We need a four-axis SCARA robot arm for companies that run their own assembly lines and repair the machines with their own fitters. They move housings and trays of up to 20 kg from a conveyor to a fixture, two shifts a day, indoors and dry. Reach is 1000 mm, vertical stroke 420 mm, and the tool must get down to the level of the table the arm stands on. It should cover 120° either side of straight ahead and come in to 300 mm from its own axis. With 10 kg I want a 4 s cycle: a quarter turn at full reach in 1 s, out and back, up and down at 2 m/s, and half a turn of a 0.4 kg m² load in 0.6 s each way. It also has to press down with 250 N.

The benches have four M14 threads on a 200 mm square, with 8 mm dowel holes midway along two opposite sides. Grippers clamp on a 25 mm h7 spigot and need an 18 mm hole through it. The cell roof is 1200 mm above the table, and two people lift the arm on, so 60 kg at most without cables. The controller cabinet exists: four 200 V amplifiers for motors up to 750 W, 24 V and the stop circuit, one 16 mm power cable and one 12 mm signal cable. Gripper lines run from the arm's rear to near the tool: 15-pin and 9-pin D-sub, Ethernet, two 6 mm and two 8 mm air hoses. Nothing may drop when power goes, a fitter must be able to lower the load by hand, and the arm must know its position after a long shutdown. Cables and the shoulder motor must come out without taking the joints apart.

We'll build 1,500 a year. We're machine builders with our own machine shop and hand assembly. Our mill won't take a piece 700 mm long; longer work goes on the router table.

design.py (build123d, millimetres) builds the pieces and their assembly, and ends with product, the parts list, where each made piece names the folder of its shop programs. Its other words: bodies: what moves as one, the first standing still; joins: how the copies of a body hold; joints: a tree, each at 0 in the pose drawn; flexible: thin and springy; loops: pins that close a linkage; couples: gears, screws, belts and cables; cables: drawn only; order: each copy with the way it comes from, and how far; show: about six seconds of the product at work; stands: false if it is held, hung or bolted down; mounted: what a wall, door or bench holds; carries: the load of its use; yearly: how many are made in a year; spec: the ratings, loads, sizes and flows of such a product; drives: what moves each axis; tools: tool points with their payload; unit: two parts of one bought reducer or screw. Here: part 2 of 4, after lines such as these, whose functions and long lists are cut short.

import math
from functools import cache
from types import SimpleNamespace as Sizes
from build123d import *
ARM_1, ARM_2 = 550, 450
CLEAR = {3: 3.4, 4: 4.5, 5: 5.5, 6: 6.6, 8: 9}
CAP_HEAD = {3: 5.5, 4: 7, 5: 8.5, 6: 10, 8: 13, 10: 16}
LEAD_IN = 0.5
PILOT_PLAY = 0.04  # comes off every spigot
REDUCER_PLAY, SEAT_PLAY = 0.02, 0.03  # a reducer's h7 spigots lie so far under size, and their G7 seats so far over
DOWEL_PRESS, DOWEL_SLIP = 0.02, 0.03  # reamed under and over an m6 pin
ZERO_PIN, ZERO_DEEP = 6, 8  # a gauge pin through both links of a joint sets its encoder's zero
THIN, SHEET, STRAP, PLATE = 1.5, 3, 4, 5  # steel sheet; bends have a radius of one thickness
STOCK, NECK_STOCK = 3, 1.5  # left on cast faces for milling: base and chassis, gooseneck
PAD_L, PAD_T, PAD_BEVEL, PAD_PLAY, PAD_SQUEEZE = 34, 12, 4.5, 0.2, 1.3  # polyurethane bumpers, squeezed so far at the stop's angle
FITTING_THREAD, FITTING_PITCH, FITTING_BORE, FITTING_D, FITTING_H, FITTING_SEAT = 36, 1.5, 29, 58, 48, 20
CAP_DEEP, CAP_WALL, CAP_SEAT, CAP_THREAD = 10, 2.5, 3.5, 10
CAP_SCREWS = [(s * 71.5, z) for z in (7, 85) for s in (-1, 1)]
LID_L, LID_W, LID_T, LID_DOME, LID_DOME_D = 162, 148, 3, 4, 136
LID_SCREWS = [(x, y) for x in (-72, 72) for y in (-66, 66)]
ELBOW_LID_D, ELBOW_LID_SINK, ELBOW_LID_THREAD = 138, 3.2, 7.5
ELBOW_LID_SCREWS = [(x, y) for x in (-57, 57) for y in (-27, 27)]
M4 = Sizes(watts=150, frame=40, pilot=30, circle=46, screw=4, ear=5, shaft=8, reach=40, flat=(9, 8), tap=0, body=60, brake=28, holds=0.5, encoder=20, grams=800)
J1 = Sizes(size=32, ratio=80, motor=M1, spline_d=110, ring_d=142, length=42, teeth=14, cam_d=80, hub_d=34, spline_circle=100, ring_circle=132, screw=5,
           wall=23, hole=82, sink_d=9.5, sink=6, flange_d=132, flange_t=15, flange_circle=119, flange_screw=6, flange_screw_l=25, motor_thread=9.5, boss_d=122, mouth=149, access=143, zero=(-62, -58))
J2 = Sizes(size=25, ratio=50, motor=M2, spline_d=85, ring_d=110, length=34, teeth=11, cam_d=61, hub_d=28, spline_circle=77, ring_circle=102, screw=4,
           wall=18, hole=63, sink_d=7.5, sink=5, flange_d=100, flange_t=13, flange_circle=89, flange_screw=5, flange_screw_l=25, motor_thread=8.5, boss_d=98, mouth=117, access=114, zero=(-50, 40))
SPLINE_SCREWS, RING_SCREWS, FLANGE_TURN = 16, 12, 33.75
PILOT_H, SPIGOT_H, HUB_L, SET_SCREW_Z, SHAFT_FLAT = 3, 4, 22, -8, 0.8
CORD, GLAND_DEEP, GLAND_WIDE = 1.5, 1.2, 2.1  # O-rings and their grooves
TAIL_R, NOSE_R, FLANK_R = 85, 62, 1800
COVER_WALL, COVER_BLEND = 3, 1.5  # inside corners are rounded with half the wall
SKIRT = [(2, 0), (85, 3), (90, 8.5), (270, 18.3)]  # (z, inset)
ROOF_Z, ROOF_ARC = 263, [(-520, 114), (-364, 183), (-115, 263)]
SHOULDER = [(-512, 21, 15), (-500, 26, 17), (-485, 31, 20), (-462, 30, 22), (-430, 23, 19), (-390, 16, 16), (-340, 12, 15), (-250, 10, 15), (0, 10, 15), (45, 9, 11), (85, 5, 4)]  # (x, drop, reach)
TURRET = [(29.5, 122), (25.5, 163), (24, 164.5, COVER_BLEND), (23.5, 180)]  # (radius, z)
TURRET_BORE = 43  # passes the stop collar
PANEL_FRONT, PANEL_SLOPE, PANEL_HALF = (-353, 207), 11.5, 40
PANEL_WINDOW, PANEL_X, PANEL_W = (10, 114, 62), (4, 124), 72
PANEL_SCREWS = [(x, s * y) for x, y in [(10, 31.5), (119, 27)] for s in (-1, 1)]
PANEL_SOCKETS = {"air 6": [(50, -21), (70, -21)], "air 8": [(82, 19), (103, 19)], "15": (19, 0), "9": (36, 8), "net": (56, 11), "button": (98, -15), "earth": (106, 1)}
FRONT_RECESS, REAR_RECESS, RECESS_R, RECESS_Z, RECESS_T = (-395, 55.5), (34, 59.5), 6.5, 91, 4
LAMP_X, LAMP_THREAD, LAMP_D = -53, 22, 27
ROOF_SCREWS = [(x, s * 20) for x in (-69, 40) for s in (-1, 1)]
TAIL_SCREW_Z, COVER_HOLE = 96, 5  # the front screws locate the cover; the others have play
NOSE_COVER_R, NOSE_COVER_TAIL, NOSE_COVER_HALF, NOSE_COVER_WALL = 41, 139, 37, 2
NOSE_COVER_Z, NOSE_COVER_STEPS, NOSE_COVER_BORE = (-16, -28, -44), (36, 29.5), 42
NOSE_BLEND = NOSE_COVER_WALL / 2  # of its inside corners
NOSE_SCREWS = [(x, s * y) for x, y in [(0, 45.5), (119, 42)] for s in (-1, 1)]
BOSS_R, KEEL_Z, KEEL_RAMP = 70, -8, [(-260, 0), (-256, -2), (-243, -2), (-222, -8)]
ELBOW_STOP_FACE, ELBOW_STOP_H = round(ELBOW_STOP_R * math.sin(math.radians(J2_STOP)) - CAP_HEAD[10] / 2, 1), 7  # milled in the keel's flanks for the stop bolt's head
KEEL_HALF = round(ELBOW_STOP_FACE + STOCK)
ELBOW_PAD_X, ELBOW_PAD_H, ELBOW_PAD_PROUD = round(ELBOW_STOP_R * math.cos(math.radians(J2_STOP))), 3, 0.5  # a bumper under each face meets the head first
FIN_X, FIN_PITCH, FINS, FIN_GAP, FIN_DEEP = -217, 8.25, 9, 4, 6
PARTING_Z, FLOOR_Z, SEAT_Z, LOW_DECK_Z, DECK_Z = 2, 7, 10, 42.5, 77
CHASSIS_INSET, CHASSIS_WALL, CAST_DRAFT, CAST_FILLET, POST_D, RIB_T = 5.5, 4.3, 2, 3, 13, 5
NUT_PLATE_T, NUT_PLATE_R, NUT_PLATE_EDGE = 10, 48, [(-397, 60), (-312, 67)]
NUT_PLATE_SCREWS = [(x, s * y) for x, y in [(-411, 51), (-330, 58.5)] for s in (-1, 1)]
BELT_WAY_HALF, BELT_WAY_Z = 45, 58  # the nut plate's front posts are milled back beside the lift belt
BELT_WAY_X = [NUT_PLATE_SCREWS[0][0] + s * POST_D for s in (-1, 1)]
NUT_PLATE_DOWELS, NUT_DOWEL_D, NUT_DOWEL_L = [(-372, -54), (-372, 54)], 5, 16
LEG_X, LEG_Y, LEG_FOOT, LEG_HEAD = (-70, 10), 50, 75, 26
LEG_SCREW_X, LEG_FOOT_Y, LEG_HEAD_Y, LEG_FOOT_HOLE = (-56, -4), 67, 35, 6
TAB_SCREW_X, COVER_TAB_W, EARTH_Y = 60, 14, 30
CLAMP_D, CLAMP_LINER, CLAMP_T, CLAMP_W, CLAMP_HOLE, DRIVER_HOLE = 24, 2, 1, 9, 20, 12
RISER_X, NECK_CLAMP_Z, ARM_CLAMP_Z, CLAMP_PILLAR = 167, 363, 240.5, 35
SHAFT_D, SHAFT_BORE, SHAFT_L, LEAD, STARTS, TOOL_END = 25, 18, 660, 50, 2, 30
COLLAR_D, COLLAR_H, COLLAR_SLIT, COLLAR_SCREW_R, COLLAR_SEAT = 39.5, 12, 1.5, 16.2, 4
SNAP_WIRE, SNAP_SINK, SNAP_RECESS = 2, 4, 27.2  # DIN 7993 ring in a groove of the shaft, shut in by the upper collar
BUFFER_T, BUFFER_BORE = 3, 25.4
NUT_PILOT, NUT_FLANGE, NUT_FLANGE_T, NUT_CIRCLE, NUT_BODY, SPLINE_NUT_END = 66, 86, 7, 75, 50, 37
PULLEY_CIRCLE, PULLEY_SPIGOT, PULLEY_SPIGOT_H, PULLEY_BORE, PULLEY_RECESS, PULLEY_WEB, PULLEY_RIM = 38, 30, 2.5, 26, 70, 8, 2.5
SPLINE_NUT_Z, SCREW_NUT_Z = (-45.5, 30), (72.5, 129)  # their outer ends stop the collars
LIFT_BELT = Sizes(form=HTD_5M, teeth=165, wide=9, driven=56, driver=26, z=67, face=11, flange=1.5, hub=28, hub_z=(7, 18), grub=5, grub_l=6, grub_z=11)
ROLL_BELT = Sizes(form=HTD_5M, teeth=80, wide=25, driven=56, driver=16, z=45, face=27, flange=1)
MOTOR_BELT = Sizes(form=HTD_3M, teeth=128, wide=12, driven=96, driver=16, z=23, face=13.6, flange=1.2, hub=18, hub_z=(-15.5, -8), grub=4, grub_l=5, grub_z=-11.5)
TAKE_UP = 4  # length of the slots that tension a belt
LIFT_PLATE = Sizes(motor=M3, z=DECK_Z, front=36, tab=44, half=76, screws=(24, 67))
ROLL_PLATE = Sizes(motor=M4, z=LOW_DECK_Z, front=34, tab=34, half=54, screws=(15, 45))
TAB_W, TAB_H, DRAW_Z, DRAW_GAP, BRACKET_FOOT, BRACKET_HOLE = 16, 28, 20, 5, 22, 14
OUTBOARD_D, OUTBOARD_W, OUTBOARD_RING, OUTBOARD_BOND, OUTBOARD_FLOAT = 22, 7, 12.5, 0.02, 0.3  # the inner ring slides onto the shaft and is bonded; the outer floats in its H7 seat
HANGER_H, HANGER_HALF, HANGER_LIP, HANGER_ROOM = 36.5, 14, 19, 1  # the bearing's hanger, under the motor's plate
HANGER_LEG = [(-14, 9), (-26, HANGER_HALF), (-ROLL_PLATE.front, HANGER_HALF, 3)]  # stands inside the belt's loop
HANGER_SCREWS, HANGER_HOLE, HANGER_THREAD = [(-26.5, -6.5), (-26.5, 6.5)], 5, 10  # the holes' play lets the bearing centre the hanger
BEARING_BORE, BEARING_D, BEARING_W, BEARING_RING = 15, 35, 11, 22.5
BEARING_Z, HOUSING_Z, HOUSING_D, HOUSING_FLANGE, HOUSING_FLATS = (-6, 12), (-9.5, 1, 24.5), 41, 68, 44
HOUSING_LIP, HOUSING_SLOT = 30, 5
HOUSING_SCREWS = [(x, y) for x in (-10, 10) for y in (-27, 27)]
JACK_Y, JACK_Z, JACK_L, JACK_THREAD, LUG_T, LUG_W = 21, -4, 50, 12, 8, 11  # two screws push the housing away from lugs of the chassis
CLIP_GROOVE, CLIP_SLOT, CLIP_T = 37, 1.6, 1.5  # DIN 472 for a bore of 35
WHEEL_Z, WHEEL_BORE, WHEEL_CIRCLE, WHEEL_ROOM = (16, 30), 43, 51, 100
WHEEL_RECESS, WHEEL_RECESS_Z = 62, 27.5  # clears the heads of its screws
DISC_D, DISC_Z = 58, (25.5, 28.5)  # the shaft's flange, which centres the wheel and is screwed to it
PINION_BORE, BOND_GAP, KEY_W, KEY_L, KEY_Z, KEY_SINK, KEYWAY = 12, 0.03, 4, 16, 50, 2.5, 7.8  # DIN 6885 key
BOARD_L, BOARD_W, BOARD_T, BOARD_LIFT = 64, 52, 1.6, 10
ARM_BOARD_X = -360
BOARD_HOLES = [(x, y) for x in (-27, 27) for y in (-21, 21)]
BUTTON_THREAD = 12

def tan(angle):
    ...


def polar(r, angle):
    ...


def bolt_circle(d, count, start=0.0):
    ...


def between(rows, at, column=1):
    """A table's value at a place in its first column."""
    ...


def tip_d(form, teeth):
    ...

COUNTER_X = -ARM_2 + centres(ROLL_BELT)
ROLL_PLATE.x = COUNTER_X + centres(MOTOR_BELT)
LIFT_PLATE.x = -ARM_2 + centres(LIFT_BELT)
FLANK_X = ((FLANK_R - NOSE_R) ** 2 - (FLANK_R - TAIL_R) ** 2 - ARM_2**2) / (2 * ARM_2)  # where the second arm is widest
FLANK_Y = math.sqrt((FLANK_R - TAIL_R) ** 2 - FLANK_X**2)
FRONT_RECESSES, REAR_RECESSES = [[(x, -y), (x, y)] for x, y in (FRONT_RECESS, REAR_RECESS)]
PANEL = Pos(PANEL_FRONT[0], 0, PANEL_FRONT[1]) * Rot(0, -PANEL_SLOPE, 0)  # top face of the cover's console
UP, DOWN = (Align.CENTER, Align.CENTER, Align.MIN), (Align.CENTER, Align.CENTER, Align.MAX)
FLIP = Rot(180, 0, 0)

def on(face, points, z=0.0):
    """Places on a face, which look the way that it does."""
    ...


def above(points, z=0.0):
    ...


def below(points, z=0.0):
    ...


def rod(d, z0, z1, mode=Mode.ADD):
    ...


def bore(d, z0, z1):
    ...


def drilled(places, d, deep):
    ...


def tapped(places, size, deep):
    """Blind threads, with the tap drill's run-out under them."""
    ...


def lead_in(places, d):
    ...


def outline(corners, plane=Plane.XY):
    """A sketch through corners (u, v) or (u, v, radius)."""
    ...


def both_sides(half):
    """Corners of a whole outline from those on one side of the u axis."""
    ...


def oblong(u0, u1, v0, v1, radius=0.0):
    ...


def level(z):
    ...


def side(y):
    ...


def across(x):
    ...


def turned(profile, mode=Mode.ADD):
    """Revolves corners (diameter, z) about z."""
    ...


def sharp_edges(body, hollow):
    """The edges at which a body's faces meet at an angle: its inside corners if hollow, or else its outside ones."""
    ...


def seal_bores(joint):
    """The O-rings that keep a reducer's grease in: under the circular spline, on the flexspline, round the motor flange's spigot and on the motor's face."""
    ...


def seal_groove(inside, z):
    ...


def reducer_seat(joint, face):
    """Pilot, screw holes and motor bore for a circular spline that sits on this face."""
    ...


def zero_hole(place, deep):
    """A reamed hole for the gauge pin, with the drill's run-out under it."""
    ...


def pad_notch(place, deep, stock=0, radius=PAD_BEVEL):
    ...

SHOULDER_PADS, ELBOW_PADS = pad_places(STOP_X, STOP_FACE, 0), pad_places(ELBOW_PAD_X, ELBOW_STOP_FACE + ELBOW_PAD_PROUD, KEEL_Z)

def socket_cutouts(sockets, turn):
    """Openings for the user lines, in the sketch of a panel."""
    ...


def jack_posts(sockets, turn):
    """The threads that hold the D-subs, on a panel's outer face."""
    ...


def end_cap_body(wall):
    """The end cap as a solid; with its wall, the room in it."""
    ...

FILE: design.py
def core_pins(places, d, high):
    """Moulded holes that rise from these places, with draft."""
    with BuildPart() as pins:
        with Locations(*places):
            Cone(d / 2 + high * tan(1), d / 2, high, align=UP)
    return pins.part


def end_cap_holes():
    return core_pins(above(CAP_SCREWS), CLEAR[4], CAP_SEAT + 1)


def make_end_cap():
    with BuildPart() as cap:
        add(end_cap_body(0))
        add(end_cap_body(CAP_WALL), mode=Mode.SUBTRACT)
        add(end_cap_holes(), mode=Mode.SUBTRACT)
    return cap.part


def lid_dome(z):
    with BuildPart() as dome:
        with BuildSketch(Plane.XZ):
            with BuildLine():
                Polyline((0, z + LID_DOME), (0, z), (LID_DOME_D / 2, z))
                TangentArc((0, z + LID_DOME), (LID_DOME_D / 2, z), tangent=(1, 0))
            make_face()
        revolve(axis=Axis.Z)
    return dome.part


def shoulder_lid_body():
    with BuildPart() as body:
        loft([outline(oblong(less - LID_L / 2, LID_L / 2 - less, less - LID_W / 2, LID_W / 2 - less, 8 - less), level(z)) for z, less in ((0, 0), (1.5, 0.03), (LID_T, 2))], ruled=True)
        add(lid_dome(LID_T))
    return body.part


def shoulder_lid_holes():
    return core_pins(above(LID_SCREWS), CLEAR[4], LID_T + 1)


def make_shoulder_lid():
    with BuildPart() as lid:
        add(shoulder_lid_body())
        add(lid_dome(0), mode=Mode.SUBTRACT)
        add(shoulder_lid_holes(), mode=Mode.SUBTRACT)
    return lid.part


def make_elbow_lid():
    with BuildPart() as lid:
        rod(ELBOW_LID_D, 0, THIN)
        drilled(below(ELBOW_LID_SCREWS), CLEAR[3], THIN)
    return lid.part


def motor_flange_profile(joint):
    """(diameter, z), from the spigot's end round the outside to the motor's face."""
    spigot, t, c = joint.hole - PILOT_PLAY, joint.flange_t, LEAD_IN
    return [(spigot - 2 * c, t + SPIGOT_H), (spigot, t + SPIGOT_H - c), (spigot, t), (joint.flange_d - 2 * c, t), (joint.flange_d, t - c), (joint.flange_d, c), (joint.flange_d - 2 * c, 0)]


def motor_flange(joint):
    motor, t = joint.motor, joint.flange_t
    with BuildPart() as flange:
        turned([*motor_flange_profile(joint), (motor.pilot + 2 * LEAD_IN, 0), (motor.pilot, LEAD_IN), (motor.pilot, t + SPIGOT_H)])
        seal_groove(seal_bores(joint)["motor"], 0)
        drilled(below(bolt_circle(joint.flange_circle, 4, FLANGE_TURN)), CLEAR[joint.flange_screw], t)
        tapped(below(bolt_circle(motor.circle, 4, 45)), motor.screw, joint.motor_thread)
    return flange.part


def make_shoulder_flange():
    return motor_flange(J1)


def make_elbow_flange():
    return motor_flange(J2)


# Second arm: covers


def plan(inset, z):
    """The second arm's outline: round at nose and tail, with bowed flanks."""
    tail, nose = math.degrees(math.atan2(FLANK_Y, -FLANK_X)), math.degrees(math.atan2(FLANK_Y, -ARM_2 - FLANK_X))
    (tx, ty), (nx, ny), widest = polar(TAIL_R - inset, tail), polar(NOSE_R - inset, nose), FLANK_R - FLANK_Y - inset
    with BuildSketch(level(z)) as sketch:
        with BuildLine():
            ThreePointArc((tx, -ty), (TAIL_R - inset, 0), (tx, ty))
            ThreePointArc((tx, ty), (FLANK_X, widest), (nx - ARM_2, ny))
            ThreePointArc((nx - ARM_2, ny), (inset - NOSE_R - ARM_2, 0), (nx - ARM_2, -ny))
            ThreePointArc((nx - ARM_2, -ny), (FLANK_X, -widest), (tx, -ty))
        make_face()
    return sketch.sketch


def roof_z(x):
    return min(ROOF_Z, sum(z * math.prod((min(x, 0) - b) / (a - b) for b, _ in ROOF_ARC if b != a) for a, z in ROOF_ARC))


def cover_shoulder(wall):
    """The bevel between wall and roof: narrow along the top, deep and round at the nose."""
    stations = [*[((0, 0), TAIL_R, a) for a in (0, 20, 40, 60, 80)],
                *[((FLANK_X, -FLANK_Y), FLANK_R, math.degrees(math.acos((x - FLANK_X) / FLANK_R))) for x in (-20, -55, -88, -115, -142, -180, -230, -280, -330, -370, -405, -437)],
                *[((-ARM_2, 0), NOSE_R, a) for a in (104, 123, 142, 161, 180)]]
    rails = [[], [], []]
    for centre, radius, angle in stations:
        x = centre[0] + polar(radius, angle)[0]
        drop, reach = between(SHOULDER, x, 1) - 0.4 * wall, between(SHOULDER, x, 2) - 0.4 * wall
        spot = lambda inset: Vector(*centre) + Vector(*polar(radius - inset, angle))
        roof = lambda p: roof_z(p.X) - wall * math.hypot(1, roof_z(p.X + 1) - roof_z(p.X))
        z = roof(spot(10 + wall)) - drop
        inset = between(SKIRT[2:], z) + wall
        crease, edge = spot(inset) + Vector(0, 0, z), spot(inset + reach) + Vector(0, 0, roof(spot(inset + reach)))
        chord = edge - crease
        bulge = Vector(*polar(chord.Z, angle), reach) * between([(-512, 0.28), (-450, 0.16), (-380, 0.1), (85, 0.1)], x)
        for rail, t in zip(rails, (-0.18, 0.5, 1.18)):
            rail.append(crease + chord * t + bulge * t * (1 - t))
    rings = [[*rail, *[Vector(p.X, -p.Y, p.Z) for p in rail[-2:0:-1]]] for rail in rails]
    steps = [(b - a).length for a, b in zip(rings[1], [*rings[1][1:], rings[1][0]])]
    return Shell.make_loft([Wire(Edge.make_spline(ring, periodic=True, parameters=[sum(steps[:k]) for k in range(len(steps) + 1)])) for ring in rings])


def cover_skirt(wall):
    return [(z - wall * (0.45 if k else 1), inset + wall) for k, (z, inset) in enumerate(SKIRT)]


def roofed(walls, wall):
    """The cover's walls, cut off by its roof and its shoulder."""
    arc = [(x, z - wall * rise) for (x, z), rise in zip(ROOF_ARC, (1.11, 1.07, 1))]
    with BuildPart() as body:
        add(walls)
        with BuildSketch(Plane.XZ):
            with BuildLine():
                ThreePointArc(*arc)
                Polyline(arc[2], (100, arc[2][1]), (100, 300), (arc[0][0], 300), arc[0])
            make_face()
        extrude(amount=100, both=True, mode=Mode.SUBTRACT)
    return max(body.part.split(cover_shoulder(wall), keep=Keep.ALL), key=lambda solid: solid.volume)


def cover_turret(wall):
    profile = [(2 * r, *corner) for r, *corner in TURRET]
    if wall:
        profile = [(profile[0][0] - 2 * wall + 2, TURRET[0][1] - 8), (TURRET_BORE + 3, TURRET[1][1] - 2), (TURRET_BORE + 0.6, TURRET[2][1] - 1), (TURRET_BORE, TURRET[3][1] + 3)]
    with BuildPart() as turret:
        turned([(0, profile[0][1]), *profile, (0, profile[-1][1])])
    return Pos(-ARM_2, 0) * turret.part


def cover_console(wall):
    with BuildPart() as console:
        loft([outline(oblong(wall - 0.55 * deep + 0.14 * wall, 150, wall - PANEL_HALF - 0.15 * deep, PANEL_HALF + 0.15 * deep - wall, 5 - wall), Plane(PANEL).offset(-deep)) for deep in (36, wall)])
        if wall:
            fillet(console.faces().sort_by(PANEL.z_axis)[-1].edges(), COVER_BLEND)
    return console.part


def cover_recesses(wall):
    """Four flutes in the cover's sides, down which a driver reaches the screws."""
    def section(r, z):
        with BuildSketch(level(z)) as sketch, Locations((15, 0)):
            SlotCenterToCenter(30, 2 * r)
        return sketch.sketch

    with BuildPart() as recess:
        loft([section(RECESS_R + wall, RECESS_Z - RECESS_T * bool(wall)), section(RECESS_R + wall + 4, ROOF_Z + 7)], ruled=True)
        if not wall:
            fillet(recess.edges().group_by(Axis.Z)[0], COVER_BLEND)
    return [Pos(x, s * y) * Rot(0, 0, s * way) * recess.part for (x, y), way in ((FRONT_RECESS, 98), (REAR_RECESS, 60)) for s in (-1, 1)]


@cache
def cover_body():
    """The arm cover as a solid."""
    with BuildPart() as walls:
        loft([plan(inset, z) for z, inset in SKIRT], ruled=True)
    with BuildPart() as body:
        add(roofed(walls.part, 0))
        add(cover_turret(0))
        add(cover_console(0))
        fillet(sharp_edges(body, hollow=True), COVER_BLEND)
        add(cover_recesses(0), mode=Mode.SUBTRACT)
    return body.part


@cache
def cover_room():
    """The room in the arm cover"""
    rows, floor = cover_skirt(COVER_WALL), RECESS_Z - RECESS_T
    with BuildPart() as skirt:
        loft([plan(inset, z) for z, inset in [*rows[:2], (RECESS_Z, between(rows[1:3], RECESS_Z))]], ruled=True)
        fillet(skirt.edges().filter_by_position(Axis.Z, rows[1][0] - 1, rows[1][0] + 1), COVER_BLEND)
        add(cover_recesses(COVER_WALL + 3 * COVER_BLEND), mode=Mode.SUBTRACT)  # under the flutes and their blends
    with BuildPart() as walls:
        loft([plan(between(rows[2:], z), z) for z in (floor, rows[-1][0])], ruled=True)
        add(cover_recesses(COVER_WALL), mode=Mode.SUBTRACT)
        fillet(sharp_edges(walls, hollow=False).filter_by_position(Axis.Z, RECESS_Z, ROOF_Z), 2 * COVER_BLEND)
    with BuildPart() as room:
        add(roofed(walls.part, COVER_WALL))
        crease = sharp_edges(room, hollow=False).filter_by_position(Axis.Z, RECESS_Z, ROOF_Z).sort_by(Axis.Y)[-1]
        fillet(crease, COVER_BLEND)  # runs on from the flank, all round under the shoulder
        add(skirt.part)
        add(cover_turret(COVER_WALL))
        add(cover_console(COVER_WALL))
    return room.part


@cache
def cover_openings():
    x0, x1, wide = PANEL_WINDOW
    under = ROOF_Z - COVER_WALL - 1
    window = both_sides([(x0, wide / 2 - 8, 2), (x0 + 9, wide / 2, 2), (x1, wide / 2, 3)])
    with BuildPart() as openings:
        add(core_pins(above([(0, 0)], under), FITTING_D + 1.5, 6))
        add(core_pins(above([(LAMP_X, 0)], under), LAMP_D + 1, 6))
        add(core_pins([*above(ROOF_SCREWS, under), *above(REAR_RECESSES, RECESS_Z - RECESS_T - 1)], COVER_HOLE, 6))
        add(core_pins(above(FRONT_RECESSES, RECESS_Z - RECESS_T - 1), CLEAR[4], 6))
        add(core_pins([Pos(at.position) * Pos(0, 0, -3) for at in on(PANEL, PANEL_SCREWS, -COVER_WALL / 2)], 3.8, 6))
        seen = [(PANEL_FRONT[0] + polar(x, PANEL_SLOPE)[0], y, r) for x, y, r in window]
        extrude(outline(seen, level(PANEL_FRONT[1] - 5)), 35, taper=1)
    return openings.part


def tail_screw_place():
    lean = math.degrees(math.atan2(SKIRT[3][1] - SKIRT[2][1], SKIRT[3][0] - SKIRT[2][0]))
    return Pos(TAIL_R - between(SKIRT, TAIL_SCREW_Z), 0, TAIL_SCREW_Z) * Rot(0, 90 - lean, 0)


def make_arm_cover():
    with BuildPart() as cover:
        add(cover_body())
        add(cover_room(), mode=Mode.SUBTRACT)
        add(cover_openings(), mode=Mode.SUBTRACT)
        drilled([tail_screw_place() * Pos(0, 0, 1)], COVER_HOLE, COVER_WALL + 2)
    return cover.part


@cache
def nose_cover_body(wall):
    """The nose cover as a solid, hanging from z = 0 round the shaft; with its wall, the room in it."""
    (tray, step, end), (step_r, end_r) = [z + wall for z in NOSE_COVER_Z], [r - wall for r in NOSE_COVER_STEPS]

    def section(r, tail, half, corner, z):
        with BuildSketch(level(z)) as sketch:
            x, y = polar(r, 90 - math.degrees(math.atan2(r - half, tail)))
            with BuildLine():
                ThreePointArc((x, y), (-r, 0), (x, -y))
                FilletPolyline((x, -y), (tail, -half), (tail, half), (x, y), radius=corner)
            make_face()
        return sketch.sketch

    def cut_under(*line):
        extrude(outline([*line, (line[-1][0], step - 5), (line[0][0], step - 5)], Plane.XZ), 50, both=True, mode=Mode.SUBTRACT)

    band, ramp = -7 + 0.4 * wall, [(32, step), (NOSE_COVER_TAIL - 12, tray)]
    with BuildPart() as keel:
        loft([section(step_r - less, NOSE_COVER_TAIL - 9 - less, 24 - wall - less, 8, z) for z, less in ((tray + 3, -0.4), (step, 1.8))], ruled=True)
        if wall:
            cut_under(ramp[0], (NOSE_COVER_TAIL, between(ramp, NOSE_COVER_TAIL)))
            fillet(sharp_edges(keel, hollow=False).filter_by_position(Axis.Z, end, tray + 1), NOSE_BLEND)
    with BuildPart() as body:
        loft([section(NOSE_COVER_R - wall - less, NOSE_COVER_TAIL - wall - less, NOSE_COVER_HALF - wall - less, 12 - wall - less, z) for z, less in ((0, -1), (band, -0.5), (band - 1, 0.5), (tray, 1))], ruled=True)
        add(keel.part)
        turned([(0, step + 1), (2 * end_r, step + 1), (2 * end_r - 1, end, NOSE_BLEND if wall else 2.5), (0, end)])
        fillet(sharp_edges(body, hollow=not wall).filter_by_position(Axis.Z, end, -1), NOSE_BLEND)
        if not wall:
            cut_under(*ramp, (NOSE_COVER_TAIL, tray))
            with BuildSketch():  # screw lugs
                with Locations(*[(x, y - math.copysign(4, y)) for x, y in NOSE_SCREWS]):
                    SlotCenterToCenter(8, 10, rotation=90)
            extrude(amount=-3, taper=3)
            fillet(sharp_edges(body, hollow=True).filter_by_position(Axis.Z, band, 0), NOSE_BLEND / 2)
    return body.part


def nose_cover_holes():
    with BuildPart() as holes:
        add(core_pins(below(NOSE_SCREWS), CLEAR[3], 4))
        add(core_pins(below([(0, 0)], NOSE_COVER_Z[2] + NOSE_COVER_WALL + 1), NOSE_COVER_BORE, 4))
    return holes.part


def make_nose_cover():
    with BuildPart() as cover:
        add(nose_cover_body(0))
        add(nose_cover_body(NOSE_COVER_WALL), mode=Mode.SUBTRACT)
        add(nose_cover_holes(), mode=Mode.SUBTRACT)
    return cover.part


# Second arm: chassis and what it carries


def plate_screws(plate):
    dx, dy = plate.screws
    return [(x, y) for x in (-dx, dx) for y in (-dy, dy)]


def bracket_x(plate):
    """The face of the bracket toward which a draw screw pulls a motor's plate."""
    return plate.x + plate.tab + DRAW_GAP


def plate_threads(plate):
    return [*[(plate.x + x, y) for x, y in plate_screws(plate)], (bracket_x(plate) + BRACKET_HOLE, 0)]


LEG_FOOT_SCREWS = [(x, s * LEG_FOOT_Y) for x in LEG_SCREW_X for s in (-1, 1)]
EARTH_POSTS = [(plate_threads(LIFT_PLATE)[4][0], y) for y in (EARTH_Y, -EARTH_Y)]
DECK_THREADS = {6: NUT_PLATE_SCREWS, 5: [*plate_threads(LIFT_PLATE), *EARTH_POSTS, *LEG_FOOT_SCREWS, (TAB_SCREW_X, 0)], 4: REAR_RECESSES}
CHASSIS_THREAD_DEPTH = {6: 14, 5: 12, 4: 10, 3: 6.5}
CLAMP_HOLES = [(-60, 0), (-398, -28), (-398, 28)]  # bolt the casting to the mill's fixture
GATE_FLAT_Y = 84.3  # where the gate is milled off, under the cover
SPLINE_SEAT_D, LUG_X = NUT_FLANGE + 2, COUNTER_X - JACK_L / 2
HOUSING_SEAT = oblong(LUG_X, LUG_X + JACK_L + 6, -HOUSING_FLANGE / 2 - 1, HOUSING_FLANGE / 2 + 1, 7)
HANGER_POCKET = oblong(ROLL_PLATE.x - ROLL_PLATE.front - 12, ROLL_PLATE.x + HANGER_HALF + TAKE_UP, -HANGER_HALF - 4, HANGER_HALF + 4, 11)
HANGER_POCKET_Z = LOW_DECK_Z - HANGER_H - HANGER_ROOM

def posts(points, top, to_wall, way=90):
    """Drafted posts from the floor up; those near a wall run on into it."""
    def section(z, grow):
        with BuildSketch(level(z)) as sketch, Locations((0, to_wall / 2)):
            SlotCenterToCenter(to_wall, POST_D + 2 * grow, rotation=90) if to_wall else Circle(POST_D / 2 + 2 + grow)
        return sketch.sketch

    with BuildPart() as post:
        blend = [(FLOOR_Z - 0.5, CAST_FILLET), (FLOOR_Z + 1, 0.8), (FLOOR_Z + CAST_FILLET + 0.5, 0), (top, 0)]
        loft([section(z, flare + (top - z) * tan(CAST_DRAFT)) for z, flare in blend], ruled=True)
    with Locations(*[Pos(x, y) * Rot(0, 0, math.copysign(way, y) - 90) for x, y in points]):
        add(post.part, mode=Mode.SUBTRACT)


@cache
def chassis_casting():
    """The chassis as cast: a ribbed tub, parted at the cover's lower edge. Its inside is"""
    top, low, slope = DECK_Z + STOCK, LOW_DECK_Z + STOCK, tan(CAST_DRAFT)
    rim = CHASSIS_INSET + (top - PARTING_Z) * slope
    foot = rim + CHASSIS_WALL + (top - FLOOR_Z) * slope
    spigot = PARTING_Z - J2.wall - PILOT_H - STOCK
    with BuildPart() as room:
        loft([plan(foot + 2.5, FLOOR_Z), plan(foot, FLOOR_Z + 2.5), plan(rim + CHASSIS_WALL, top + 1)], ruled=True)
        posts([*NUT_PLATE_SCREWS, *NUT_PLATE_DOWELS, *plate_threads(LIFT_PLATE)[:4], *LEG_FOOT_SCREWS], top + 2, 30)
        posts(REAR_RECESSES, top + 2, 30, 60)
        posts(plate_threads(ROLL_PLATE)[:4], low, 45)
        with Locations((TAB_SCREW_X + 9, 0, 0)):
            Cone(16 + (top + 2) * slope, 16, top + 2, align=UP, mode=Mode.SUBTRACT)
        for plate, high in ((LIFT_PLATE, top + 2), (ROLL_PLATE, low)):  # cross ribs, which carry the tension brackets
            x, half = plate_threads(plate)[4][0], RIB_T / 2
            root = half + (high - FLOOR_Z) * slope
            flank = [(0, root + 6, 0), (FLOOR_Z - 0.2, root + 6, 0), (FLOOR_Z - 0.2, root, CAST_FILLET), (high, half, 0)]
            extrude(outline([(x + u, z, r) for z, u, r in both_sides(flank)], Plane.XZ), 100, both=True, mode=Mode.SUBTRACT)
            posts([(x, 0)], high, 0)
        posts(EARTH_POSTS, top + 2, 0)
        loft([outline(oblong(-520, COUNTER_X + 30 - less, -100, 100), level(z)) for z, less in ((FLOOR_Z - 1, 0), (SEAT_Z + STOCK, 6))], mode=Mode.SUBTRACT)  # thicker floor under the nuts
    with BuildPart() as tub:
        loft([plan(CHASSIS_INSET + 1, 0), plan(CHASSIS_INSET, PARTING_Z), plan(rim, top)], ruled=True)
        with BuildPart():  # keel
            extrude(outline([*KEEL_RAMP, (0, KEEL_Z), (0, 0)], Plane.XZ), KEEL_HALF + 5, both=True)
            extrude(outline([(-KEEL_HALF, 0), (0.5 - KEEL_HALF, KEEL_Z), (KEEL_HALF - 0.5, KEEL_Z), (KEEL_HALF, 0)], Plane.YZ), 300, both=True, mode=Mode.INTERSECT)
        turned([(0, 0), (2 * BOSS_R + 1, 0), (2 * BOSS_R, KEEL_Z, 2), (J2.boss_d + 1, KEEL_Z, 2), (J2.boss_d, spigot), (0, spigot)])
        extrude(outline(oblong(LUG_X + 1, LUG_X + JACK_L + 5, -HOUSING_FLANGE / 2, HOUSING_FLANGE / 2, 7)), HOUSING_Z[1] - STOCK, taper=10)  # stock under the counter housing's seat
        for y in (-JACK_Y, JACK_Y):  # lugs for the jack screws
            extrude(outline(oblong(LUG_X - LUG_T, LUG_X + STOCK, y - LUG_W / 2, y + LUG_W / 2, 2)), KEEL_Z, taper=CAST_DRAFT)
        add(room.part, mode=Mode.SUBTRACT)
        for x, d in ((-ARM_2, NUT_PILOT), (COUNTER_X, HOUSING_D)):  # cored holes
            with Locations((x, 0, PARTING_Z)):
                Cone(d / 2 - 2.5, d / 2 - 2, 12, align=UP, mode=Mode.SUBTRACT)
                Cone(d / 2 - 1.5, d / 2 - 2.5, 24, align=DOWN, mode=Mode.SUBTRACT)
    return tub.part


def make_chassis():
    nose, counter = Pos(-ARM_2, 0), Pos(COUNTER_X, 0)
    with BuildPart() as chassis:
        add(chassis_casting())
        split(bisect_by=level(DECK_Z), keep=Keep.BOTTOM)
        split(bisect_by=level(PARTING_Z - J2.wall - PILOT_H), keep=Keep.TOP)
        split(bisect_by=side(GATE_FLAT_Y), keep=Keep.TOP)
        extrude(outline(low_deck(), level(LOW_DECK_Z)), STOCK + 1, mode=Mode.SUBTRACT)
        extrude(outline(HANGER_POCKET, level(HANGER_POCKET_Z)), FLOOR_Z - HANGER_POCKET_Z, mode=Mode.SUBTRACT)
        extrude(outline(oblong(*BELT_WAY_X, -BELT_WAY_HALF, BELT_WAY_HALF), level(BELT_WAY_Z)), DECK_Z - BELT_WAY_Z, mode=Mode.SUBTRACT)
        drilled(below(CLAMP_HOLES, KEEL_Z), CLEAR[6], SEAT_Z + STOCK - KEEL_Z)
        bore(J2.flange_d + 1, PARTING_Z, DECK_Z)
        reducer_seat(J2, Pos(0, 0, PARTING_Z - J2.wall) * FLIP)
        with Locations(nose):
            bore(SPLINE_SEAT_D, SEAT_Z, SEAT_Z + STOCK)
            bore(NUT_PILOT, 0, SEAT_Z)
        lead_in([nose * Pos(0, 0, SEAT_Z)], NUT_PILOT)
        drilled(on(nose, bolt_circle(NUT_CIRCLE, 6), SEAT_Z), 5, SEAT_Z)
        tapped([nose * at for at in below(NOSE_SCREWS)], 3, CHASSIS_THREAD_DEPTH[3])
        extrude(outline(HOUSING_SEAT, level(KEEL_Z)), HOUSING_Z[1] - KEEL_Z, mode=Mode.SUBTRACT)
        with Locations(counter):
            bore(WHEEL_ROOM, SEAT_Z, SEAT_Z + STOCK)
        for place in ELBOW_PADS:
            extrude(pad_notch(place, PAD_T, STOCK), ELBOW_PAD_H, mode=Mode.SUBTRACT)
            extrude(pad_notch(place, ELBOW_PAD_PROUD, STOCK), ELBOW_STOP_H, mode=Mode.SUBTRACT)  # stop face
        zero_hole(Pos(*J2.zero, KEEL_Z) * FLIP, ZERO_DEEP)
        with BuildSketch(Plane(counter)):
            SlotCenterToCenter(TAKE_UP, HOUSING_D + 0.2)
        extrude(amount=SEAT_Z + STOCK, mode=Mode.SUBTRACT)
        drilled([counter * at for at in below(HOUSING_SCREWS)], 4, SEAT_Z + STOCK)
        for size, points in DECK_THREADS.items():
            tapped(above(points, DECK_Z), size, CHASSIS_THREAD_DEPTH[size])
        tapped(above(plate_threads(ROLL_PLATE), LOW_DECK_Z), 5, CHASSIS_THREAD_DEPTH[5])
        drilled(above(NUT_PLATE_DOWELS, DECK_Z), NUT_DOWEL_D - DOWEL_PRESS, NUT_DOWEL_L / 2)
        drilled(above(NUT_PLATE_DOWELS, DECK_Z), NUT_DOWEL_D - 0.2, NUT_DOWEL_L / 2 + 1)
        lead_in(above(NUT_PLATE_DOWELS, DECK_Z), NUT_DOWEL_D - DOWEL_PRESS)
        with BuildSketch(Plane.XZ):  # cooling fins
            with Locations(*[(FIN_X + k * FIN_PITCH, KEEL_Z) for k in range(FINS)]):
                SlotOverall(2 * FIN_DEEP, FIN_GAP, rotation=90)
        extrude(amount=KEEL_HALF + 1, both=True, mode=Mode.SUBTRACT)
    return chassis.part


def low_deck():
    """The patch that is milled for the roll motor's plate and its bracket."""
    return oblong(ROLL_PLATE.x - ROLL_PLATE.front - 10, bracket_x(ROLL_PLATE) + BRACKET_FOOT + 3, -ROLL_PLATE.half - 1.5, ROLL_PLATE.half + 1.5, 8.5)


def nut_plate_corners():
    (x0, y0), (x1, y1) = NUT_PLATE_EDGE
    lean = math.degrees(math.atan2(y0, x0 + ARM_2) + math.acos(NUT_PLATE_R / math.hypot(x0 + ARM_2, y0)))
    return [polar(NUT_PLATE_R, lean), (x0 + ARM_2, y0), (x1 + ARM_2, y1)]


def nut_plate_outline():
    half = nut_plate_corners()
    with BuildSketch() as sketch:
        with BuildLine():
            FilletPolyline(*both_sides(half), radius=6)
            ThreePointArc((half[0][0], -half[0][1]), (-NUT_PLATE_R, 0), half[0])
        make_face()
    return sketch.sketch


def make_nut_plate():
    arm = Pos(ARM_2, 0, NUT_PLATE_T)
    with BuildPart() as plate:
        extrude(nut_plate_outline(), NUT_PLATE_T)
        bore(NUT_PILOT, 0, NUT_PLATE_T)
        lead_in([Pos(0, 0, NUT_PLATE_T)], NUT_PILOT)
        drilled(below(bolt_circle(NUT_CIRCLE, 6)), 5, NUT_PLATE_T)
        drilled(on(arm, NUT_PLATE_SCREWS), CLEAR[6], NUT_PLATE_T)
        drilled(on(arm, NUT_PLATE_DOWELS), NUT_DOWEL_D + DOWEL_SLIP, NUT_PLATE_T)
        lead_in([at * FLIP for at in on(arm, NUT_PLATE_DOWELS, -NUT_PLATE_T)], NUT_DOWEL_D + DOWEL_SLIP)
        drilled(on(arm, FRONT_RECESSES), 4, NUT_PLATE_T)
        drilled(on(arm * Pos(ARM_BOARD_X, 0), BOARD_HOLES), 3, NUT_PLATE_T)
    return plate.part


def angle_strip(t, wide, foot, high, angle=90.0):
    """A strip with one bend: its foot lies on z = 0 and runs along +x from its outer corner, which is at the origin."""
    way = Vector(*polar(1, 180 - angle))
    inward, inner = Vector(way.Y, -way.X) * t, (t * tan(angle / 2), t)
    tip = way * high
    corners = [(foot, 0), (foot, t), (*inner, t), (tip.X + inward.X, tip.Y + inward.Y), (tip.X, tip.Y), (0, 0, 2 * t)]
    with BuildPart() as strip:
        extrude(outline(corners, Plane.XZ), wide / 2, both=True)
    return strip.part


def motor_plate_outline(plate):
    """The flat of a motor's plate, up to its tab's bend."""
    with BuildSketch() as sketch:
        add(outline(oblong(-plate.front, plate.tab - 2 * PLATE - 0.5, -plate.half, plate.half, 3)))
        Circle(plate.motor.pilot / 2 + 0.15, mode=Mode.SUBTRACT)
        with Locations(*plate_screws(plate)):
            SlotCenterToCenter(TAKE_UP, CLEAR[5], mode=Mode.SUBTRACT)
        if plate is ROLL_PLATE:
            with Locations(*HANGER_SCREWS):
                Circle(HANGER_HOLE / 2, mode=Mode.SUBTRACT)
    return sketch.sketch


def motor_plate(plate):
    with BuildPart() as part:
        extrude(motor_plate_outline(plate), PLATE)
        with Locations(Pos(plate.tab, 0) * Rot(0, 0, 180)):
            add(angle_strip(PLATE, TAB_W, 2 * PLATE + 1, TAB_H))
        drilled(below(bolt_circle(plate.motor.circle, 4, 45)), plate.motor.screw, PLATE)
        drilled(on(Location(across(plate.tab)), [(0, DRAW_Z)]), 4, PLATE)
    return part.part


def make_lift_motor_plate():
    return motor_plate(LIFT_PLATE)


def make_roll_motor_plate():
    return motor_plate(ROLL_PLATE)


OUTBOARD_Z = PLATE - M4.reach  # the shaft's end, from the plate's underside
HANGER_FOOT_Z, HANGER_SEAT_Z = OUTBOARD_Z + OUTBOARD_W, OUTBOARD_Z - OUTBOARD_FLOAT


def hanger_foot():
    with BuildSketch(level(HANGER_FOOT_Z)) as sketch:
        add(outline(both_sides([(0, HANGER_HALF), HANGER_LEG[-1]])))
        Circle(HANGER_HALF)
    return sketch.sketch


def make_bearing_hanger():
    """It hangs from z = 0 and moves with the motor's plate. The belt slips over its foot, so that a new belt leaves the bearing as it was set."""
    with BuildPart() as hanger:
        extrude(outline(both_sides(HANGER_LEG)), HANGER_FOOT_Z)
        extrude(hanger_foot(), -HANGER_H - HANGER_FOOT_Z)
        bore(OUTBOARD_D, HANGER_SEAT_Z, HANGER_FOOT_Z)
        bore(HANGER_LIP, -HANGER_H, HANGER_SEAT_Z)
        lead_in([Pos(0, 0, HANGER_FOOT_Z)], OUTBOARD_D)
        tapped(above(HANGER_SCREWS), 4, HANGER_THREAD)
    return hanger.part


@cache
def make_tension_bracket():
    with BuildPart() as bracket:
        add(angle_strip(STRAP, TAB_W, BRACKET_FOOT, TAB_H))
        drilled(below([(BRACKET_HOLE, 0)]), CLEAR[5], STRAP)
        drilled(on(Location(across(STRAP)), [(0, DRAW_Z)]), CLEAR[4], STRAP)
    return bracket.part


def cover_tab_place():
    """The tab's outer corner on the deck, how far it is bent."""
    face = tail_screw_place() * Pos(0, 0, -COVER_WALL - 0.35)  # its two edges touch the round wall
    up = -Plane(face).x_dir
    reach = (face.position.Z - DECK_Z) / up.Z
    return face.position.X - reach * up.X, 90 + math.degrees(math.acos(up.Z)), reach


def make_cover_tab():
    x, angle, reach = cover_tab_place()
    with BuildPart() as tab:
        add(angle_strip(STRAP, COVER_TAB_W, BRACKET_FOOT - 1, reach + 6, angle))
        drilled(below([(x - TAB_SCREW_X, 0)]), CLEAR[5], STRAP)
        drilled([Rot(0, angle - 180, 0) * Pos(reach, 0)], 4, STRAP)
    return tab.part


LEG_H = ROOF_Z - COVER_WALL - PLATE - DECK_Z
LEG_PILLAR = (-CLAMP_HOLE - sum(LEG_X) / 2, ARM_CLAMP_Z - DECK_Z)


@cache
def make_support_leg():
    """A Z of sheet: its foot points along +y from the web's inner face, its head the other way."""
    foot, head, t = LEG_FOOT - LEG_Y, LEG_HEAD - LEG_Y, SHEET
    spots = [x - sum(LEG_X) / 2 for x in LEG_SCREW_X]
    with BuildPart() as leg:
        corners = [(foot, 0), (foot, t), (t, t, t), (t, LEG_H, 2 * t), (head, LEG_H), (head, LEG_H - t), (0, LEG_H - t, t), (0, 0, 2 * t)]
        extrude(outline(corners, Plane.YZ), (LEG_X[1] - LEG_X[0]) / 2, both=True)
        drilled(below([(x, LEG_FOOT_Y - LEG_Y) for x in spots]), LEG_FOOT_HOLE, t)
        drilled(above([(x, LEG_HEAD_Y - LEG_Y) for x in spots], LEG_H), CLEAR[4], t)
        with BuildSketch(side(0)):
            with Locations(LEG_PILLAR):
                Circle(CLEAR[4] / 2)
            with Locations((-LEG_PILLAR[0], LEG_PILLAR[1])):  # lets a driver through to the clamp on the other leg
                Circle(DRIVER_HOLE / 2)
        extrude(amount=-t, mode=Mode.SUBTRACT)
    return leg.part


LEG_HEAD_SCREWS = [(x, s * LEG_HEAD_Y) for x in LEG_SCREW_X for s in (-1, 1)]


def conduit_plate_outline():
    with BuildSketch() as sketch:
        add(outline(both_sides([(ROOF_SCREWS[0][0] - 8, LEG_Y - 4, 4), (LEG_X[1], LEG_Y - 4, 10), (ROOF_SCREWS[-1][0] + 8, 26, 6)])))
        Circle(FITTING_THREAD / 2 + 0.25, mode=Mode.SUBTRACT)
        with Locations((LAMP_X, 0)):
            Circle(LAMP_THREAD / 2 + 0.2, mode=Mode.SUBTRACT)
    return sketch.sketch


def make_conduit_plate():
    with BuildPart() as plate:
        extrude(conduit_plate_outline(), PLATE)
        drilled(below([*ROOF_SCREWS, *LEG_HEAD_SCREWS]), 4, PLATE)
    return plate.part


PANEL_THREADS = [*above(PANEL_SCREWS, SHEET), *jack_posts(PANEL_SOCKETS, 90)]


def user_panel_outline():
    with BuildSketch() as sketch:
        add(outline(oblong(*PANEL_X, -PANEL_W / 2, PANEL_W / 2, 3)))
        socket_cutouts(PANEL_SOCKETS, 90)
        with Locations(PANEL_SOCKETS["button"]):
            Circle(BUTTON_THREAD / 2 + 0.15, mode=Mode.SUBTRACT)
    return sketch.sketch


def make_user_panel():
    with BuildPart() as panel:
        extrude(user_panel_outline(), SHEET)
        drilled(PANEL_THREADS, 3, SHEET)
        drilled(above([PANEL_SOCKETS["earth"]], SHEET), 5, SHEET)
    return panel.part


def pulley_section(form, teeth, start=180.0):
    """The outline of a toothed pulley, with a groove at the starting angle."""
    rim, root = tip_d(form, teeth) / 2, form.groove / 2
    along, inward, middle = Vector(*polar(1, form.flare)), Vector(*polar(1, form.flare + 90)), Vector(rim - form.deep + root, 0)
    offset = middle.dot(inward) + root + form.tip
    corner = inward * offset + along * math.sqrt((rim - form.tip) ** 2 - offset**2)  # centre of the tip's radius
    flank = [middle + inward * root, corner - inward * form.tip, corner + (corner.normalized() - inward).normalized() * form.tip, corner.normalized() * rim]
    groove = [*[Vector(p.X, -p.Y) for p in flank[::-1]], Vector(rim - form.deep, 0), *flank, Vector(*polar(rim, 180 / teeth))]
    points = [[p.rotate(Axis.Z, start + 360 * k / teeth) for p in groove] for k in range(teeth)]
    arc, line = Edge.make_three_point_arc, Edge.make_line
    edges = [edge for p, following in zip(points, [*points[1:], points[0]])
             for edge in (arc(*p[:3]), line(*p[2:4]), arc(*p[3:6]), line(*p[5:7]), arc(*p[6:9]), arc(*p[8:], following[0]))]
    return Face(Wire(edges))


def toothed(form, teeth, z0, z1, start=180.0):
    extrude(Pos(0, 0, z0) * pulley_section(form, teeth, start), z1 - z0, dir=(0, 0, 1))


def nut_pulley_length(belt, face):
    return abs(belt.z - face) + belt.face / 2


def nut_pulley(belt, face, recess):
    """A pulley that is screwed to the end of a nut, which lies below z = 0."""
    length, spigot, c = nut_pulley_length(belt, face), PULLEY_SPIGOT - PILOT_PLAY, LEAD_IN
    with BuildPart() as pulley:
        toothed(belt.form, belt.driven, 0, length)
        turned([(0, -PULLEY_SPIGOT_H), (spigot - 2 * c, -PULLEY_SPIGOT_H), (spigot, c - PULLEY_SPIGOT_H), (spigot, 0), (0, 0)])
        bore(PULLEY_BORE, -PULLEY_SPIGOT_H, length)
        if recess:
            bore(PULLEY_RECESS, PULLEY_WEB, length)
        drilled(below(bolt_circle(PULLEY_CIRCLE, 6)), CLEAR[4], length)
    return pulley.part


def make_spline_pulley():
    return nut_pulley(ROLL_BELT, SPLINE_NUT_Z[1], recess=True)


def make_screw_pulley():
    return nut_pulley(LIFT_BELT, SCREW_NUT_Z[0], recess=False)


def make_pulley_flange():
    """Carries the lift belt's lower edge, under the screw pulley."""
    with BuildPart() as flange:
        rod(round(tip_d(LIFT_BELT.form, LIFT_BELT.driven) + 2 * PULLEY_RIM), 0, THIN)
        bore(PULLEY_BORE + 1, 0, THIN)
        drilled(below(bolt_circle(PULLEY_CIRCLE, 6)), CLEAR[4], THIN)
    return flange.part


PINION_Z = [ROLL_BELT.z + s * (ROLL_BELT.face / 2 + ROLL_BELT.flange) for s in (-1, 1)]
JOURNAL_D, COUNTER_ENDS = BEARING_BORE + 0.005, (BEARING_Z[0] + 0.5, PINION_Z[1] - 0.5)  # k5; both ends stop short of their washers
SPACER_D, SLEEVE_D, SLEEVE_BORE, SLEEVE_L = BEARING_D - 0.2, 21, BEARING_BORE + 0.1, BEARING_Z[1] - BEARING_Z[0] - BEARING_W
END_THREAD, JOURNAL_FILLET = 10, 0.4


def make_counter_wheel():
    with BuildPart() as wheel:
        toothed(MOTOR_BELT.form, MOTOR_BELT.driven, *WHEEL_Z)
        bore(WHEEL_BORE, *WHEEL_Z)
        bore(DISC_D, DISC_Z[0], WHEEL_Z[1])
        bore(WHEEL_RECESS, WHEEL_RECESS_Z, WHEEL_Z[1])
        lead_in([Pos(0, 0, WHEEL_RECESS_Z)], DISC_D)
        drilled(above(bolt_circle(WHEEL_CIRCLE, 6), DISC_Z[0]), 4, DISC_Z[0] - WHEEL_Z[0])
    return wheel.part


def make_countershaft():
    (low, high), seat, disc, c = COUNTER_ENDS, PINION_BORE - BOND_GAP, DISC_D - PILOT_PLAY, LEAD_IN
    shoulder = BEARING_Z[1] + BEARING_W
    with BuildPart() as shaft:
        turned([(0, low), (JOURNAL_D - 2 * c, low), (JOURNAL_D, low + c), (JOURNAL_D, shoulder, JOURNAL_FILLET), (SLEEVE_D, shoulder), (SLEEVE_D, DISC_Z[0]), (disc, DISC_Z[0]),
                (disc, DISC_Z[1]), (SLEEVE_D, DISC_Z[1]), (SLEEVE_D, PINION_Z[0]), (seat, PINION_Z[0], JOURNAL_FILLET), (seat, high - c), (seat - 2 * c, high), (0, high)])
        drilled(above(bolt_circle(WHEEL_CIRCLE, 6), DISC_Z[1]), CLEAR[4], DISC_Z[1] - DISC_Z[0])
        tapped([Pos(0, 0, high), Pos(0, 0, low) * FLIP], 5, END_THREAD)
        with BuildSketch(across(PINION_BORE / 2 - KEY_SINK)), Locations((0, KEY_Z)):
            SlotOverall(KEY_L, KEY_W, rotation=90)
        extrude(amount=KEY_W, mode=Mode.SUBTRACT)
    return shaft.part


def make_countershaft_washer():
    with BuildPart() as washer:
        rod(SLEEVE_D, 0, SHEET)
        bore(CLEAR[5], 0, SHEET)
    return washer.part


def make_bearing_sleeve():
    with BuildPart() as sleeve:
        rod(SLEEVE_D, 0, SLEEVE_L)
        bore(SLEEVE_BORE, 0, SLEEVE_L)
    return sleeve.part


def make_bearing_spacer():
    with BuildPart() as spacer:
        rod(SPACER_D, 0, SLEEVE_L)
        bore(HOUSING_LIP, 0, SLEEVE_L)
    return spacer.part


JACK_HOLES = on(Location(across(HOUSING_FLATS / 2)), [(y, JACK_Z - HOUSING_Z[0]) for y in (-JACK_Y, JACK_Y)])


def make_counter_housing():
    bottom, c = HOUSING_Z[0], LEAD_IN
    seat, top, lip, clip = HOUSING_Z[1] - bottom, HOUSING_Z[2] - bottom, BEARING_Z[1] + BEARING_W - bottom, BEARING_Z[0] - bottom
    with BuildPart() as housing:
        turned([(BEARING_D + 2 * c, 0), (HOUSING_FLANGE - 2 * c, 0), (HOUSING_FLANGE, c), (HOUSING_FLANGE, seat), (HOUSING_D, seat), (HOUSING_D, top - c), (HOUSING_D - 2 * c, top),
                (HOUSING_LIP, top), (HOUSING_LIP, lip), (BEARING_D, lip), (BEARING_D, c)])
        bore(CLIP_GROOVE, clip - CLIP_SLOT, clip)
        Box(HOUSING_FLATS, 2 * HOUSING_FLANGE, 3 * top, mode=Mode.INTERSECT)
        with BuildSketch(), Locations(*HOUSING_SCREWS):
            SlotCenterToCenter(TAKE_UP, HOUSING_SLOT)
        extrude(amount=seat, mode=Mode.SUBTRACT)
        drilled(JACK_HOLES, CLEAR[4], HOUSING_FLATS - JACK_THREAD)
        drilled(JACK_HOLES, 4, HOUSING_FLATS)
    return housing.part


COLLAR_SCREW = Pos(COLLAR_SCREW_R, COLLAR_SEAT, COLLAR_H / 2) * Rot(-90, 0, 0)


@cache
def make_stop_collar():
    c = LEAD_IN
    with BuildPart() as collar:
        turned([(SHAFT_D + 2 * c, 0), (COLLAR_D - 2 * c, 0), (COLLAR_D, c), (COLLAR_D, COLLAR_H - c), (COLLAR_D - 2 * c, COLLAR_H), (SHAFT_D, COLLAR_H), (SHAFT_D, c)])
        bore(SNAP_RECESS, COLLAR_H - SNAP_SINK, COLLAR_H)
        lead_in([Pos(0, 0, COLLAR_H)], SNAP_RECESS)
        extrude(outline(oblong(0, COLLAR_D, -COLLAR_SLIT / 2, COLLAR_SLIT / 2)), COLLAR_H, mode=Mode.SUBTRACT)
        with BuildSketch(Plane(COLLAR_SCREW)), Locations((5, 0)):  # notch for the screw's head
            SlotCenterToCenter(10, CAP_HEAD[3] + 0.5)
        extrude(amount=COLLAR_D / 2, mode=Mode.SUBTRACT)
        drilled([COLLAR_SCREW], CLEAR[3], COLLAR_SEAT)
        drilled([COLLAR_SCREW], 3, COLLAR_D / 2)
    return collar.part


def make_buffer():
    with BuildPart() as buffer:
        rod(COLLAR_D, 0, BUFFER_T)
        bore(BUFFER_BORE, 0, BUFFER_T)
    return buffer.part


def bare_board():
    with BuildPart() as board:
        with BuildSketch():
            RectangleRounded(BOARD_L, BOARD_W, 2)
            with Locations(*BOARD_HOLES):
                Circle(1.6, mode=Mode.SUBTRACT)
        extrude(amount=BOARD_T)
    return board.part


def make_arm_board():
    return bare_board()


def make_hub_board():
    return bare_board()


# Bought units: motors. The flange's face is z = 0 and the shaft points up.


def motor_bearing_size(motor):
    return {19: (20, 47, 14), 14: (15, 35, 11), 8: (10, 26, 8)}[motor.shaft]  # 6204, 6202, 6000


def motor_bearing_places(motor):
    wide = motor_bearing_size(motor)[2]
    return [Pos(0, 0, -3 - wide), Pos(0, 0, -motor.body)]


def motor_plugs(motor):
    """Where the leads leave the plugs of power, encoder and brake, toward the motor's tail."""
    x = motor.frame / 2 + 8
    return {"power": Vector(x, 9, 2 - motor.body), "brake": Vector(x, 1, 6 - motor.body - motor.brake), "encoder": Vector(x, -9, 2 - motor.body - motor.brake - motor.encoder)}


def motor_case(motor, z0, z1):
    """A length of square case, its corners scalloped for the flange's screws."""
    with BuildSketch(level(z0)) as section:
        Rectangle(motor.frame, motor.frame)
        with PolarLocations(motor.circle / 2 + 10, 4, 45):
            SlotCenterToCenter(20, CAP_HEAD[motor.screw] + 1.5, mode=Mode.SUBTRACT)
        Circle(motor.circle / 2 + 2, mode=Mode.INTERSECT)
    extrude(section.sketch, z1 - z0)


def motor_socket(motor, name, wide):
    """A socket on the case with its keyed plug."""
    mouth = motor_plugs(motor)[name]
    with Locations(mouth):
        Box(10, wide, 16, align=UP)
        with Locations((-6.5, 0, 5)):
            Box(4, wide - 2, 9, align=UP)
        with Locations((5.5, 0, 4)):
            Box(1.5, 3, 10, align=UP)


def make_motor_stator(motor):
    journal, seat, _ = motor_bearing_size(motor)
    with BuildPart() as stator:
        motor_case(motor, -motor.body, -motor.ear)
        extrude(outline(oblong(-motor.frame / 2, motor.frame / 2, -motor.frame / 2, motor.frame / 2, 3), level(-motor.ear)), motor.ear)
        turned([(0, 0), (motor.pilot - PILOT_PLAY, 0), (motor.pilot - PILOT_PLAY, 2), (motor.pilot - 1, 2.5), (0, 2.5)])
        drilled(above(bolt_circle(motor.circle, 4, 45)), CLEAR[motor.screw], motor.ear)
        bore(journal + 0.6, -3, 2.5)
        bore(seat, -motor.body, -3)
        motor_socket(motor, "power", 10)
    return stator.part


def make_motor_rotor(motor):
    journal, seat, wide = motor_bearing_size(motor)
    d, tail = motor.shaft, -motor.body - motor.brake - 8
    with BuildPart() as rotor:
        turned([(0, motor.reach), (d - 1, motor.reach), (d, motor.reach - 0.5), (d, tail), (0, tail)])
        rod(journal, -motor.body, -1)
        rod(journal + 3, wide - motor.body, -3 - wide)
        rod(seat - 1.5, wide + 6 - motor.body, -9 - wide)  # magnets
        extrude(outline(oblong(d / 2 - SHAFT_FLAT, d, -d, d), level(motor.flat[0])), motor.flat[1], mode=Mode.SUBTRACT)
        if motor.tap:
            drilled([Pos(0, 0, motor.reach)], motor.tap, 2.5 * motor.tap)
        if motor is M4:  # seat of the outboard bearing
            turned(oblong(d - OUTBOARD_BOND, d + 1, motor.reach - OUTBOARD_W, motor.reach), Mode.SUBTRACT)
    return rotor.part


def make_motor_bearing(motor):
    journal, seat, wide = motor_bearing_size(motor)
    with BuildPart() as bearing:
        rod(seat, 0, wide)
        bore(journal + 0.1, 0, wide)
        for z in (0, wide - 0.5):  # shields
            turned([(journal + 6, z), (seat - 5, z), (seat - 5, z + 0.5), (journal + 6, z + 0.5)], Mode.SUBTRACT)
    return bearing.part


def make_motor_brake(motor):
    top = -motor.body
    with BuildPart() as brake:
        motor_case(motor, top - motor.brake, top)
        bore(motor.shaft + 2, top - motor.brake, top)
        bore(0.78 * motor.frame, top - 10.2, top - 4.8)
        motor_socket(motor, "brake", 6)
    return brake.part


def make_motor_brake_disc(motor):
    with BuildPart() as disc:
        rod(0.74 * motor.frame, -motor.body - 10, -motor.body - 5)
        bore(motor.shaft, -motor.body - 10, -motor.body - 5)
    return disc.part


def make_motor_encoder(motor):
    top = -motor.body - motor.brake
    with BuildPart() as encoder:
        motor_case(motor, top - motor.encoder, top)
        bore(0.7 * motor.frame, top - 10, top - 2)
        bore(motor.shaft + 2, top - 2, top)
        motor_socket(motor, "encoder", 10)
    return encoder.part


# Strain wave units. The circular spline's face is z = 0 and the flexspline's flange is on top.


def make_circular_spline(joint):
    d, inner, top = joint.spline_d - REDUCER_PLAY, joint.cam_d + 2.6, joint.length - 5
    with BuildPart() as spline:  # with the inner ring of the crossed roller bearing
        turned([(inner, 0), (d - 1, 0), (d, 0.5), (d, top - 12), (d + 8, top - 8), (d, top - 4), (d, top), (inner + 5, top), (inner + 5, joint.teeth), (inner, joint.teeth)])
        seal_groove(seal_bores(joint)["spline"], 0)
        drilled(below(bolt_circle(joint.spline_circle, SPLINE_SCREWS)), joint.screw, 10)
    return spline.part


def make_output_ring(joint):
    d, top = joint.spline_d + 0.1, joint.length - 5
    with BuildPart() as ring:
        turned([(d, joint.teeth), (joint.ring_d - 1.4, joint.teeth), (joint.ring_d - 0.4, joint.teeth + 0.5), (joint.ring_d - 0.4, top + 1), (d, top + 1), (d, top - 4), (d + 8, top - 8), (d, top - 12)])
        drilled(above(bolt_circle(joint.ring_circle, RING_SCREWS, 15), top + 1), joint.screw, 12)
    return ring.part

def make_flexspline(joint):
    d, cup, top = joint.ring_d - REDUCER_PLAY, joint.cam_d + 0.2, joint.length
    with BuildPart() as hat:
        turned([(cup, 1), (cup + 2, 1), (cup + 2, top - 3), (joint.spline_d + 2, top - 3), (joint.spline_d + 2, top - 4), (d, top - 4), (d, top - 0.5), (d - 1, top),
                (joint.spline_d + 2, top), (joint.spline_d + 2, top - 2), (cup, top - 2)])
        seal_groove(seal_bores(joint)["output"], top - GLAND_DEEP)
        drilled(above(bolt_circle(joint.ring_circle, RING_SCREWS, 15), top), CLEAR[joint.screw], 4)
    return hat.part


def set_screw_places(motor, z, length):
    """Two set screws at right angles, the first on the shaft's flat."""
    return [Rot(0, 0, turn) * Pos(motor.shaft / 2 - flat + length, 0, z) * Rot(0, 90, 0) for turn, flat in ((0, SHAFT_FLAT), (90, 0))]


def make_wave_generator(joint):
    """Its stepped bore seats on the end of the motor's shaft, which sets its depth in the flexspline; a screw draws it down."""
    motor = joint.motor
    with BuildPart() as cam:
        turned([(0, -HUB_L), (joint.hub_d, -HUB_L), (joint.hub_d, 3), (joint.cam_d - 18, 3), (joint.cam_d - 18, 1.5), (joint.cam_d, 1.5, 0.6), (joint.cam_d, joint.teeth, 0.6),
                (joint.cam_d - 18, joint.teeth), (joint.cam_d - 18, joint.teeth - 2), (0, joint.teeth - 2)])
        bore(motor.shaft, -HUB_L, motor.reach - joint.wall - joint.flange_t)
        bore(CLEAR[motor.tap], -HUB_L, joint.teeth)
        lead_in(below([(0, 0)], -HUB_L), motor.shaft)
        drilled(set_screw_places(motor, SET_SCREW_Z, 12), 5, 14)
    return cam.part


def make_o_ring(inside):
    with BuildPart() as ring:
        Torus((inside + CORD) / 2, CORD / 2)
    return ring.part


# Screw-spline set

TRACKS, TRACK_R, TRACK_DEEP, TRACK_TURN, HELIX_Z = 3, 2, 0.9, 60, 62
TRACK_CENTRES = bolt_circle(SHAFT_D + 2 * (TRACK_R - TRACK_DEEP), TRACKS, TRACK_TURN)
SNAP_Z = SHAFT_L - SNAP_SINK + SNAP_WIRE / 2


def make_quill():
    """Hollow shaft; its tool end is 25 h7 with a flat and a conical seat. The three straight ball tracks run out through both ends, so that it
    enters the spline nut tip first; the two helical ones run out through the top, over which the screw nut goes on."""
    r, pitch = SHAFT_D / 2, LEAD // STARTS
    with BuildPart() as track:
        with BuildLine() as helix:
            Helix(LEAD, pitch, r)
        with BuildSketch(Plane.XZ), Locations((r + TRACK_R - TRACK_DEEP + 0.2, 0)):
            Circle(TRACK_R)
        sweep(path=helix.line, is_frenet=True)
    with BuildPart() as quill:
        turned([(SHAFT_BORE, 0), (SHAFT_D - 1, 0), (SHAFT_D, 0.5), (SHAFT_D, SHAFT_L - 0.5), (SHAFT_D - 1, SHAFT_L), (SHAFT_BORE, SHAFT_L)])
        drilled(above(TRACK_CENTRES, SHAFT_L), 2 * TRACK_R, SHAFT_L)
        for z in range(HELIX_Z, SHAFT_L + pitch, pitch):
            with Locations((0, 0, z)), PolarLocations(0, STARTS, 90):
                add(track.part, mode=Mode.SUBTRACT)
        with Locations((0, 0, SNAP_Z)):
            Torus(r, SNAP_WIRE / 2 + 0.02, mode=Mode.SUBTRACT)
        extrude(outline(oblong(-SHAFT_D, 1 - r, -r, r), level(10)), 10, mode=Mode.SUBTRACT)
        with Locations(Pos(0, r, 15) * Rot(90, 0, 0)):
            Cone(2, 0, 2, align=UP, mode=Mode.SUBTRACT)
    return quill.part


def make_snap_ring():
    with BuildPart() as ring:
        with BuildSketch(Plane.XZ), Locations((SHAFT_D / 2, 0)):
            Circle(SNAP_WIRE / 2)
        revolve(axis=Axis.Z, revolution_arc=345)
    return ring.part


def nut_body(length, race, end):
    """The turning part of a nut, from its pulley face at z = 0 down; race is the middle of its support bearing."""
    turned([(0, 0), (NUT_BODY, 0), (NUT_BODY, race + 4), (NUT_BODY + 8, race), (NUT_BODY, race - 4), (NUT_BODY, 12 - length), (NUT_BODY - 6, 9 - length), (NUT_BODY - 6, 4.5 - length), (0, 4.5 - length)])
    rod(end, -length, 4.5 - length)
    bore(SHAFT_D + 0.1, -length, 0)
    bore(PULLEY_SPIGOT, -PILOT_H, 0)
    lead_in([Pos(0, 0, -PILOT_H)], SHAFT_D + 0.1)
    drilled(above(bolt_circle(PULLEY_CIRCLE, 6)), 4, 10)
